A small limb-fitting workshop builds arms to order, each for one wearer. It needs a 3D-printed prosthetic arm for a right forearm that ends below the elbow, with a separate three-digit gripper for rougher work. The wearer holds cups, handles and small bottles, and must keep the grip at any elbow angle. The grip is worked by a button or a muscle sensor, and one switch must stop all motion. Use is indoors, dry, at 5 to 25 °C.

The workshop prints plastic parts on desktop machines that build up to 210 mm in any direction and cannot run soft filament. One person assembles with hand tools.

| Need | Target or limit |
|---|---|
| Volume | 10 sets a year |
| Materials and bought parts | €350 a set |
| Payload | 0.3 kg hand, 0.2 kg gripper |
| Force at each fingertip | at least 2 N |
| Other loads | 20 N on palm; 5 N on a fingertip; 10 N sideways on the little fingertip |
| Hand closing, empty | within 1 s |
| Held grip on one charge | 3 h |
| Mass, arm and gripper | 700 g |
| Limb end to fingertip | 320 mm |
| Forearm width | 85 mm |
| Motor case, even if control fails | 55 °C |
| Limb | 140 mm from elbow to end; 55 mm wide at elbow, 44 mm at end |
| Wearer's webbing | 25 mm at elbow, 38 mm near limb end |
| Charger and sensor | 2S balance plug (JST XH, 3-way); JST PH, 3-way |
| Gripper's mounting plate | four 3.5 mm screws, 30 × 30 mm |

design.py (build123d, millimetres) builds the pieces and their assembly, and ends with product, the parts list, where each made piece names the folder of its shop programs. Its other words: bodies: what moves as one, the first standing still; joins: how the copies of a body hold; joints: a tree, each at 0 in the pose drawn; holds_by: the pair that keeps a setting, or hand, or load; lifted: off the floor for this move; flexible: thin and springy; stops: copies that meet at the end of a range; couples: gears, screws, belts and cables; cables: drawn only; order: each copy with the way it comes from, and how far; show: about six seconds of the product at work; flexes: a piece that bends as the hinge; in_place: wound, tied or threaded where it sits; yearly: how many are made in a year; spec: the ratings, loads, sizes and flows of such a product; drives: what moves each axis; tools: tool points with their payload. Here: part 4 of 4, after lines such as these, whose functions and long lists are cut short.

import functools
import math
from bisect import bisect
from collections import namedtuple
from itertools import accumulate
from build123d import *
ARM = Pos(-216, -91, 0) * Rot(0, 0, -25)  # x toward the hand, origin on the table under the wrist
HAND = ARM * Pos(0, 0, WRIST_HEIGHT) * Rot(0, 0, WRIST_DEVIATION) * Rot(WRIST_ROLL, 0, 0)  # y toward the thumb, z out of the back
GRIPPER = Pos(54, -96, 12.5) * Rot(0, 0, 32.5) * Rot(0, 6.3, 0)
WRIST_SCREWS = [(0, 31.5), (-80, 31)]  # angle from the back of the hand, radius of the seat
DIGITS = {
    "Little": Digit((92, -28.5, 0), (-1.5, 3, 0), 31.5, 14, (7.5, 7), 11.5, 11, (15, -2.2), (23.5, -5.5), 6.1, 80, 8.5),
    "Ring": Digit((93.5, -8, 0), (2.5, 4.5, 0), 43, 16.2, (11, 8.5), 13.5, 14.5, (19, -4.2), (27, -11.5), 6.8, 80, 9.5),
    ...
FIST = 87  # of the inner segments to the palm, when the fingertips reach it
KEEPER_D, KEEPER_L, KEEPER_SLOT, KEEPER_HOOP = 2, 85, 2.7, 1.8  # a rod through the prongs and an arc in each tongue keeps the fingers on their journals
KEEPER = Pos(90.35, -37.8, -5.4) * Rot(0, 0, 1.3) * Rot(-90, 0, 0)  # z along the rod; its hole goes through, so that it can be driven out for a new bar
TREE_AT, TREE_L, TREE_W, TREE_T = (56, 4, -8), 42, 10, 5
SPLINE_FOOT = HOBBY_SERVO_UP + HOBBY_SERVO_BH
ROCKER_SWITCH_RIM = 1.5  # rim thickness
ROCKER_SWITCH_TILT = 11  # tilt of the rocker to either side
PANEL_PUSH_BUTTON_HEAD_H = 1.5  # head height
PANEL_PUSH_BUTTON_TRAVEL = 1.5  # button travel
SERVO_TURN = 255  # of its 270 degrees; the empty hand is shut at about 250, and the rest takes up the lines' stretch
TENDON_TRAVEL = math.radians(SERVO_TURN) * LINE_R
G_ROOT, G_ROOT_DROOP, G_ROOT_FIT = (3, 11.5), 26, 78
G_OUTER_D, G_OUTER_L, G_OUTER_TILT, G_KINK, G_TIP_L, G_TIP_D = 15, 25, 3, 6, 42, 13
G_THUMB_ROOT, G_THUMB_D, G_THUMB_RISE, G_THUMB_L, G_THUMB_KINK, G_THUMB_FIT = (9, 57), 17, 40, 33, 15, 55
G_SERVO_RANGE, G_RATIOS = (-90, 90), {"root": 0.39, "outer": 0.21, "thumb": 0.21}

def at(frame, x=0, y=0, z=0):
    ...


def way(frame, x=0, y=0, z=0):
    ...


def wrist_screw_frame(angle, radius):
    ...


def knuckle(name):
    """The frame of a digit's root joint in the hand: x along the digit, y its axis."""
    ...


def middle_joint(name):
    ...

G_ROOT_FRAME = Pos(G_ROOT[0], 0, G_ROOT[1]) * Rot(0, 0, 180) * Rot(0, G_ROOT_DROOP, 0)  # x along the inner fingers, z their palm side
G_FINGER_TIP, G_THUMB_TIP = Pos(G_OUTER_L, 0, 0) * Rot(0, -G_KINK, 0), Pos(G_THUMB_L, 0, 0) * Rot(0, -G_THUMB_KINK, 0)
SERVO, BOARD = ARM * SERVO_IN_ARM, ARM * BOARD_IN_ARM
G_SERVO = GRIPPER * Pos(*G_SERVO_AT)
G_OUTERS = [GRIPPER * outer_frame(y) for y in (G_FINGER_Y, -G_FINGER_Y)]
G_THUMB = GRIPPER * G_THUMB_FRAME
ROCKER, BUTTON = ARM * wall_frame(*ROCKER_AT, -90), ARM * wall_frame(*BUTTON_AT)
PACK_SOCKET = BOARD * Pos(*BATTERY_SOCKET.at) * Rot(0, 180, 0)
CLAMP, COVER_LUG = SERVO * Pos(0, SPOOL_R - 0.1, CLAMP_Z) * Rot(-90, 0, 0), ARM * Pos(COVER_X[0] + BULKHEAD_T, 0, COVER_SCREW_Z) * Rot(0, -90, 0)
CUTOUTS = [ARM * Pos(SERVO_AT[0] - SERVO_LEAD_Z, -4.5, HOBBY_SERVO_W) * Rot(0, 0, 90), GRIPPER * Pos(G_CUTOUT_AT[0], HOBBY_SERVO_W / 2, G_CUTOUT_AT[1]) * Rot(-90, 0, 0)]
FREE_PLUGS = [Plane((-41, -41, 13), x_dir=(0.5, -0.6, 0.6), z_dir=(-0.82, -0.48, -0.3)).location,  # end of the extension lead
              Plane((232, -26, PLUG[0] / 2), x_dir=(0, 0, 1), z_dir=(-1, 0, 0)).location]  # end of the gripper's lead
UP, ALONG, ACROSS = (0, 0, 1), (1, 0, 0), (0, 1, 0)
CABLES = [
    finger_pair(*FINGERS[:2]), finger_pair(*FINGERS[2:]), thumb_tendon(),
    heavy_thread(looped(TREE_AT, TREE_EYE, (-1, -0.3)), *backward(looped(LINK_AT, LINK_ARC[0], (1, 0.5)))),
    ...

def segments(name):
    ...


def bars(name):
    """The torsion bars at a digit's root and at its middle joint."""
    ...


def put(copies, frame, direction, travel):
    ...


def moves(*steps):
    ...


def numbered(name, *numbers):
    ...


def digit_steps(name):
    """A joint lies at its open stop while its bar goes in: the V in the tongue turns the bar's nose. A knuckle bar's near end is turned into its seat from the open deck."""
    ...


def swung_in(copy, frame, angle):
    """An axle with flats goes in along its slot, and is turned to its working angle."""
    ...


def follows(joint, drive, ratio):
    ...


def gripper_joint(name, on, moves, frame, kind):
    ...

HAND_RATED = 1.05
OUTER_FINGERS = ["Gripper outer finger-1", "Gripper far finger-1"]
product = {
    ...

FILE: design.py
    "joints": [
        {"name": "hand servo", "type": "hinge", "on": "arm", "moves": "spool", "at": at(SERVO, 0, 0, SPLINE_FOOT), "axis": way(SERVO, 0, 0, -1), "range": [0, SERVO_TURN], "lifted": True},
        {"name": "tendon pull", "type": "slide", "on": "arm", "moves": "whippletree", "at": at(HAND, *TREE_AT), "axis": way(HAND, -1, 0, 0), "range": [0, round(TENDON_TRAVEL, 2)]},
        *[{"name": f"{name.lower()} knuckle", "type": "hinge", "on": "arm", "moves": f"{name.lower()} inner", "at": at(HAND * knuckle(name)), "axis": way(HAND * knuckle(name), *ACROSS),
           "range": [0, digit.bend], "flexes": bars(name)[0], "lifted": True} for name, digit in DIGITS.items()],
        *[{"name": f"{name.lower()} joint", "type": "hinge", "on": f"{name.lower()} inner", "moves": f"{name.lower()} outer", "at": at(HAND * middle_joint(name)), "axis": way(HAND * knuckle(name), *ACROSS),
           "range": [0, digit.bend], "flexes": bars(name)[1], "lifted": True} for name, digit in DIGITS.items()],
        {"name": "main switch", "type": "hinge", "on": "arm", "moves": "rocker", "at": at(ROCKER, 0, 0, ROCKER_SWITCH_RIM / 2), "axis": way(ROCKER, *ACROSS), "range": [0, 2 * ROCKER_SWITCH_TILT],
         "holds_by": ["Main switch housing-1", "Main switch rocker-1"]},
        {"name": "grip button", "type": "slide", "on": "arm", "moves": "button", "at": at(BUTTON, 0, 0, PANEL_PUSH_BUTTON_HEAD_H), "axis": way(BUTTON, 0, 0, -1), "range": [0, PANEL_PUSH_BUTTON_TRAVEL]},
        {"name": "gripper servo", "type": "hinge", "on": "arm", "moves": "gripper horn", "at": at(G_SERVO, 0, 0, SPLINE_FOOT), "axis": way(G_SERVO, 0, 0, -1), "range": list(G_SERVO_RANGE), "lifted": True},
        gripper_joint("gripper knuckle", "arm", "gripper fingers", GRIPPER * G_ROOT_FRAME, "root"),
        *[gripper_joint(f"gripper joint {k}", "gripper fingers", f"gripper outer {k}", G_OUTERS[k - 1], "outer") for k in (1, 2)],
        gripper_joint("gripper thumb", "arm", "gripper thumb", G_THUMB, "thumb"),
    ],
    "stops": [
        *[{"joint": f"{name.lower()} knuckle", "at": 0, "between": [f"{segments(name)[0]}-1", "Palm-1"]} for name in DIGITS],
        *[{"joint": f"{name.lower()} joint", "at": 0, "between": [f"{piece}-1" for piece in segments(name)]} for name in DIGITS],
        {"joint": "thumb knuckle", "at": DIGITS["Thumb"].bend, "between": ["Thumb inner-1", "Palm-1"]},
        *[{"joint": f"gripper joint {k}", "at": round(a * G_RATIOS["outer"], 2), "between": [finger, "Gripper inner fingers-1"]} for k, finger in enumerate(OUTER_FINGERS, 1) for a in G_SERVO_RANGE],
    ],
    "couples": [  # joints on one line share its travel as their springs and the load dictate; the ratios give their shares when shut
        follows("tendon pull", "hand servo", TENDON_TRAVEL / SERVO_TURN),
        *[follows(f"{name.lower()} knuckle", "tendon pull", min(digit.bend, FIST - digit.turn[1]) / TENDON_TRAVEL) for name, digit in DIGITS.items()],
        *[follows(f"{name.lower()} joint", "tendon pull", digit.bend / TENDON_TRAVEL) for name, digit in DIGITS.items()],
        follows("gripper knuckle", "gripper servo", G_RATIOS["root"]),
        *[follows(f"gripper joint {k}", "gripper servo", G_RATIOS["outer"]) for k in (1, 2)],
        follows("gripper thumb", "gripper knuckle", G_RATIOS["thumb"] / G_RATIOS["root"]),
    ],
    "drives": [{"joint": "hand servo", "by": ["Hand servo case-1", "Hand servo output-1"], "rated": HAND_RATED, "peak": 3.2, "speed": 460},  # at 7.4 V, and the gripper's at 6 V; rated is a third of stall
               {"joint": "gripper servo", "by": ["Gripper servo case-1", "Gripper servo output-1"], "rated": 0.33, "peak": 1, "speed": 350}],
    "tools": [{"on": "Middle finger outer-1", "at": at(HAND * middle_joint("Middle"), DIGITS["Middle"].pad[0], 0, DIGITS["Middle"].pad[1]), "payload_kg": 0.3},
              {"on": "Gripper outer finger-1", "at": at(G_OUTERS[0] * G_FINGER_TIP, G_TIP_L - G_TIP_D), "payload_kg": 0.2}],
    "cables": CABLES,
    "order": [
        {"put": ["Forearm front-1"]},
        put(numbered("Seam dowel", 1, 2), ARM, (-1, 0, 0), 15),
        {"group": "rear half", "steps": [{"put": ["Forearm rear-1"]}, put("Cover insert-1", COVER_LUG, UP, 12)]}, put("@rear half", ARM, (-1, 0, 0), 20), put("Cloth tape-1", ARM, (0, -1, 0.5), 20),
        {"group": "bracket", "steps": [{"put": ["Servo bracket-1"]}, put("Line roller-1", ARM, UP, 20), put("Guide pin-1", ARM, ACROSS, 35)]}, put("@bracket", ARM, (0, 0, -1), 55),
        put(numbered("Bracket screw", 1, 2), ARM, ALONG, 55),
        {"group": "hand servo", "steps": [{"put": ["Hand servo case-1", "Hand servo output-1"]}, put("Thermal cut-out-1", CUTOUTS[0], UP, 10), put("Spool-1", SERVO, UP, 10), put("Horn screw-1", SERVO, UP, 20), put("Line screw-1", CLAMP, UP, 10)]},
        put("@hand servo", ARM, (0, 0, -1), 30), put(numbered("Mounting screw", 1, 2, 3, 4), SERVO, UP, 20),
        {"group": "cover", "steps": [{"put": ["Board cover-1"]}, put(["Main switch housing-1", "Main switch rocker-1"], ROCKER, UP, 20),
                                     put(["Grip button body-1", "Grip button cap-1"], BUTTON, UP, 30), {"put": ["Grip button nut-1"], "path": moves((0, -16.8, 0), (0, 0, 4.2), (0, -5, 0), (0, 0, 25))}]},
        {"group": "electrics", "steps": [{"put": ["Control board-1"]}, put(["Charging socket-1", "Sensor socket-1", "Panel socket-1", "Lead socket-1", "Pin header-1"], BOARD, UP, 15), put("Battery socket-1", PACK_SOCKET, UP, 15),
                                         put("Battery tray-1", ARM, UP, 20), put(numbered("Board screw", 1, 2), BOARD, UP, 20), put(["Panel plug-1", "Lead plug-1"], BOARD, UP, 20),
                                         put("@cover", BOARD, UP, 45), put(numbered("Board screw", 3, 4), BOARD, UP, 35), {"put": ["Cable tie-1"], "in_place": "threaded"},
                                         put("Battery-1", ARM, UP, 20), put("Battery pad-1", ARM, UP, 10), put("Battery plug-1", PACK_SOCKET, ACROSS, 15)]},
        {"put": ["@electrics"], "path": moves((-3.5, 0, 0), (0, 0, -4.5), (-25, 0, 0), (0, 0, -60))},  # one screw frees them, with the drive in place
        put("Cover screw-1", COVER_LUG, UP, 15), put("Servo plug-1", BOARD, UP, 20),
        {"group": "hand", "steps": [{"put": ["Palm-1"]}, *[put(f"Wrist nut-{k + 1}", HAND * wrist_screw_frame(*place), (0, 0, -1), 12) for k, place in enumerate(WRIST_SCREWS)],
                                    *[step for name in DIGITS for step in digit_steps(name)], put("Keeper rod-1", HAND * KEEPER, UP, KEEPER_L + 5), put(["Whippletree-1", "Balance link-1"], HAND, UP, 40)]},
        put("@hand", HAND, ALONG, 30),
        *[put(f"Wrist screw-{k + 1}", HAND * wrist_screw_frame(*place), UP, 20) for k, place in enumerate(WRIST_SCREWS)],
        {"put": ["Gripper body-1"], "from": [0, 0, 1], "travel": 20}, put("Line roller-2", GRIPPER, UP, 45), put("Guide pin-2", GRIPPER, ACROSS, 45),
        put(["Gripper servo case-1", "Gripper servo output-1"], GRIPPER, UP, 45), put(numbered("Mounting screw", 5, 6, 7, 8), GRIPPER, UP, 25), put("Thermal cut-out-2", GRIPPER, (0, 0, -1), 12),
        put("Gripper horn-1", GRIPPER, UP, 15), put("Horn screw-2", GRIPPER, UP, 20),
        {"group": "gripper fingers", "steps": [{"put": ["Gripper inner fingers-1"]}, put(OUTER_FINGERS, G_OUTERS[0], ALONG, 20), put("Finger pin-1", G_OUTERS[0], (0, -1, 0), 45),
                                               put(numbered("Tip grip", 1, 2), G_OUTERS[0] * G_FINGER_TIP, ALONG, 50)]},
        swung_in("@gripper fingers", GRIPPER * G_ROOT_FRAME, G_ROOT_FIT),
        {"group": "gripper thumb", "steps": [{"put": ["Gripper thumb-1"]}, put("Tip grip-3", G_THUMB * G_THUMB_TIP, ALONG, 50)]},
        swung_in("@gripper thumb", G_THUMB, G_THUMB_FIT),
        put(numbered("Servo plug", 2, 3), Location(), UP, 20), put("Lead coupler-1", FREE_PLUGS[1], (0, 0, -1), 12),
    ],
    "show": [{"move": {"main switch": 2 * ROCKER_SWITCH_TILT}, "seconds": 0.3}, {"move": {"hand servo": SERVO_TURN}, "seconds": 1.5}, {"move": {"hand servo": 0}, "seconds": 1.5},
             {"move": {"gripper servo": G_SERVO_RANGE[1]}, "seconds": 1.5}, {"move": {"gripper servo": 0}, "seconds": 1.5}],
    "spec": {"grams": 550, "volts": 7.4,
             "work": [{"drive": "hand servo", "by": "motor", "out": "tendon pull", "travel": 25, "newtons": 150, "rated": round(1000 * HAND_RATED)}],  # for 2 N at each fingertip, with thumb, hinge bars and friction
             "loads": [{"on": "Palm-1", "newtons": 20}, {"on": "Middle finger outer-1", "newtons": 5}, {"on": "Little finger outer-1", "newtons": 10, "way": way(HAND, 0, -1, 0)}]},
}
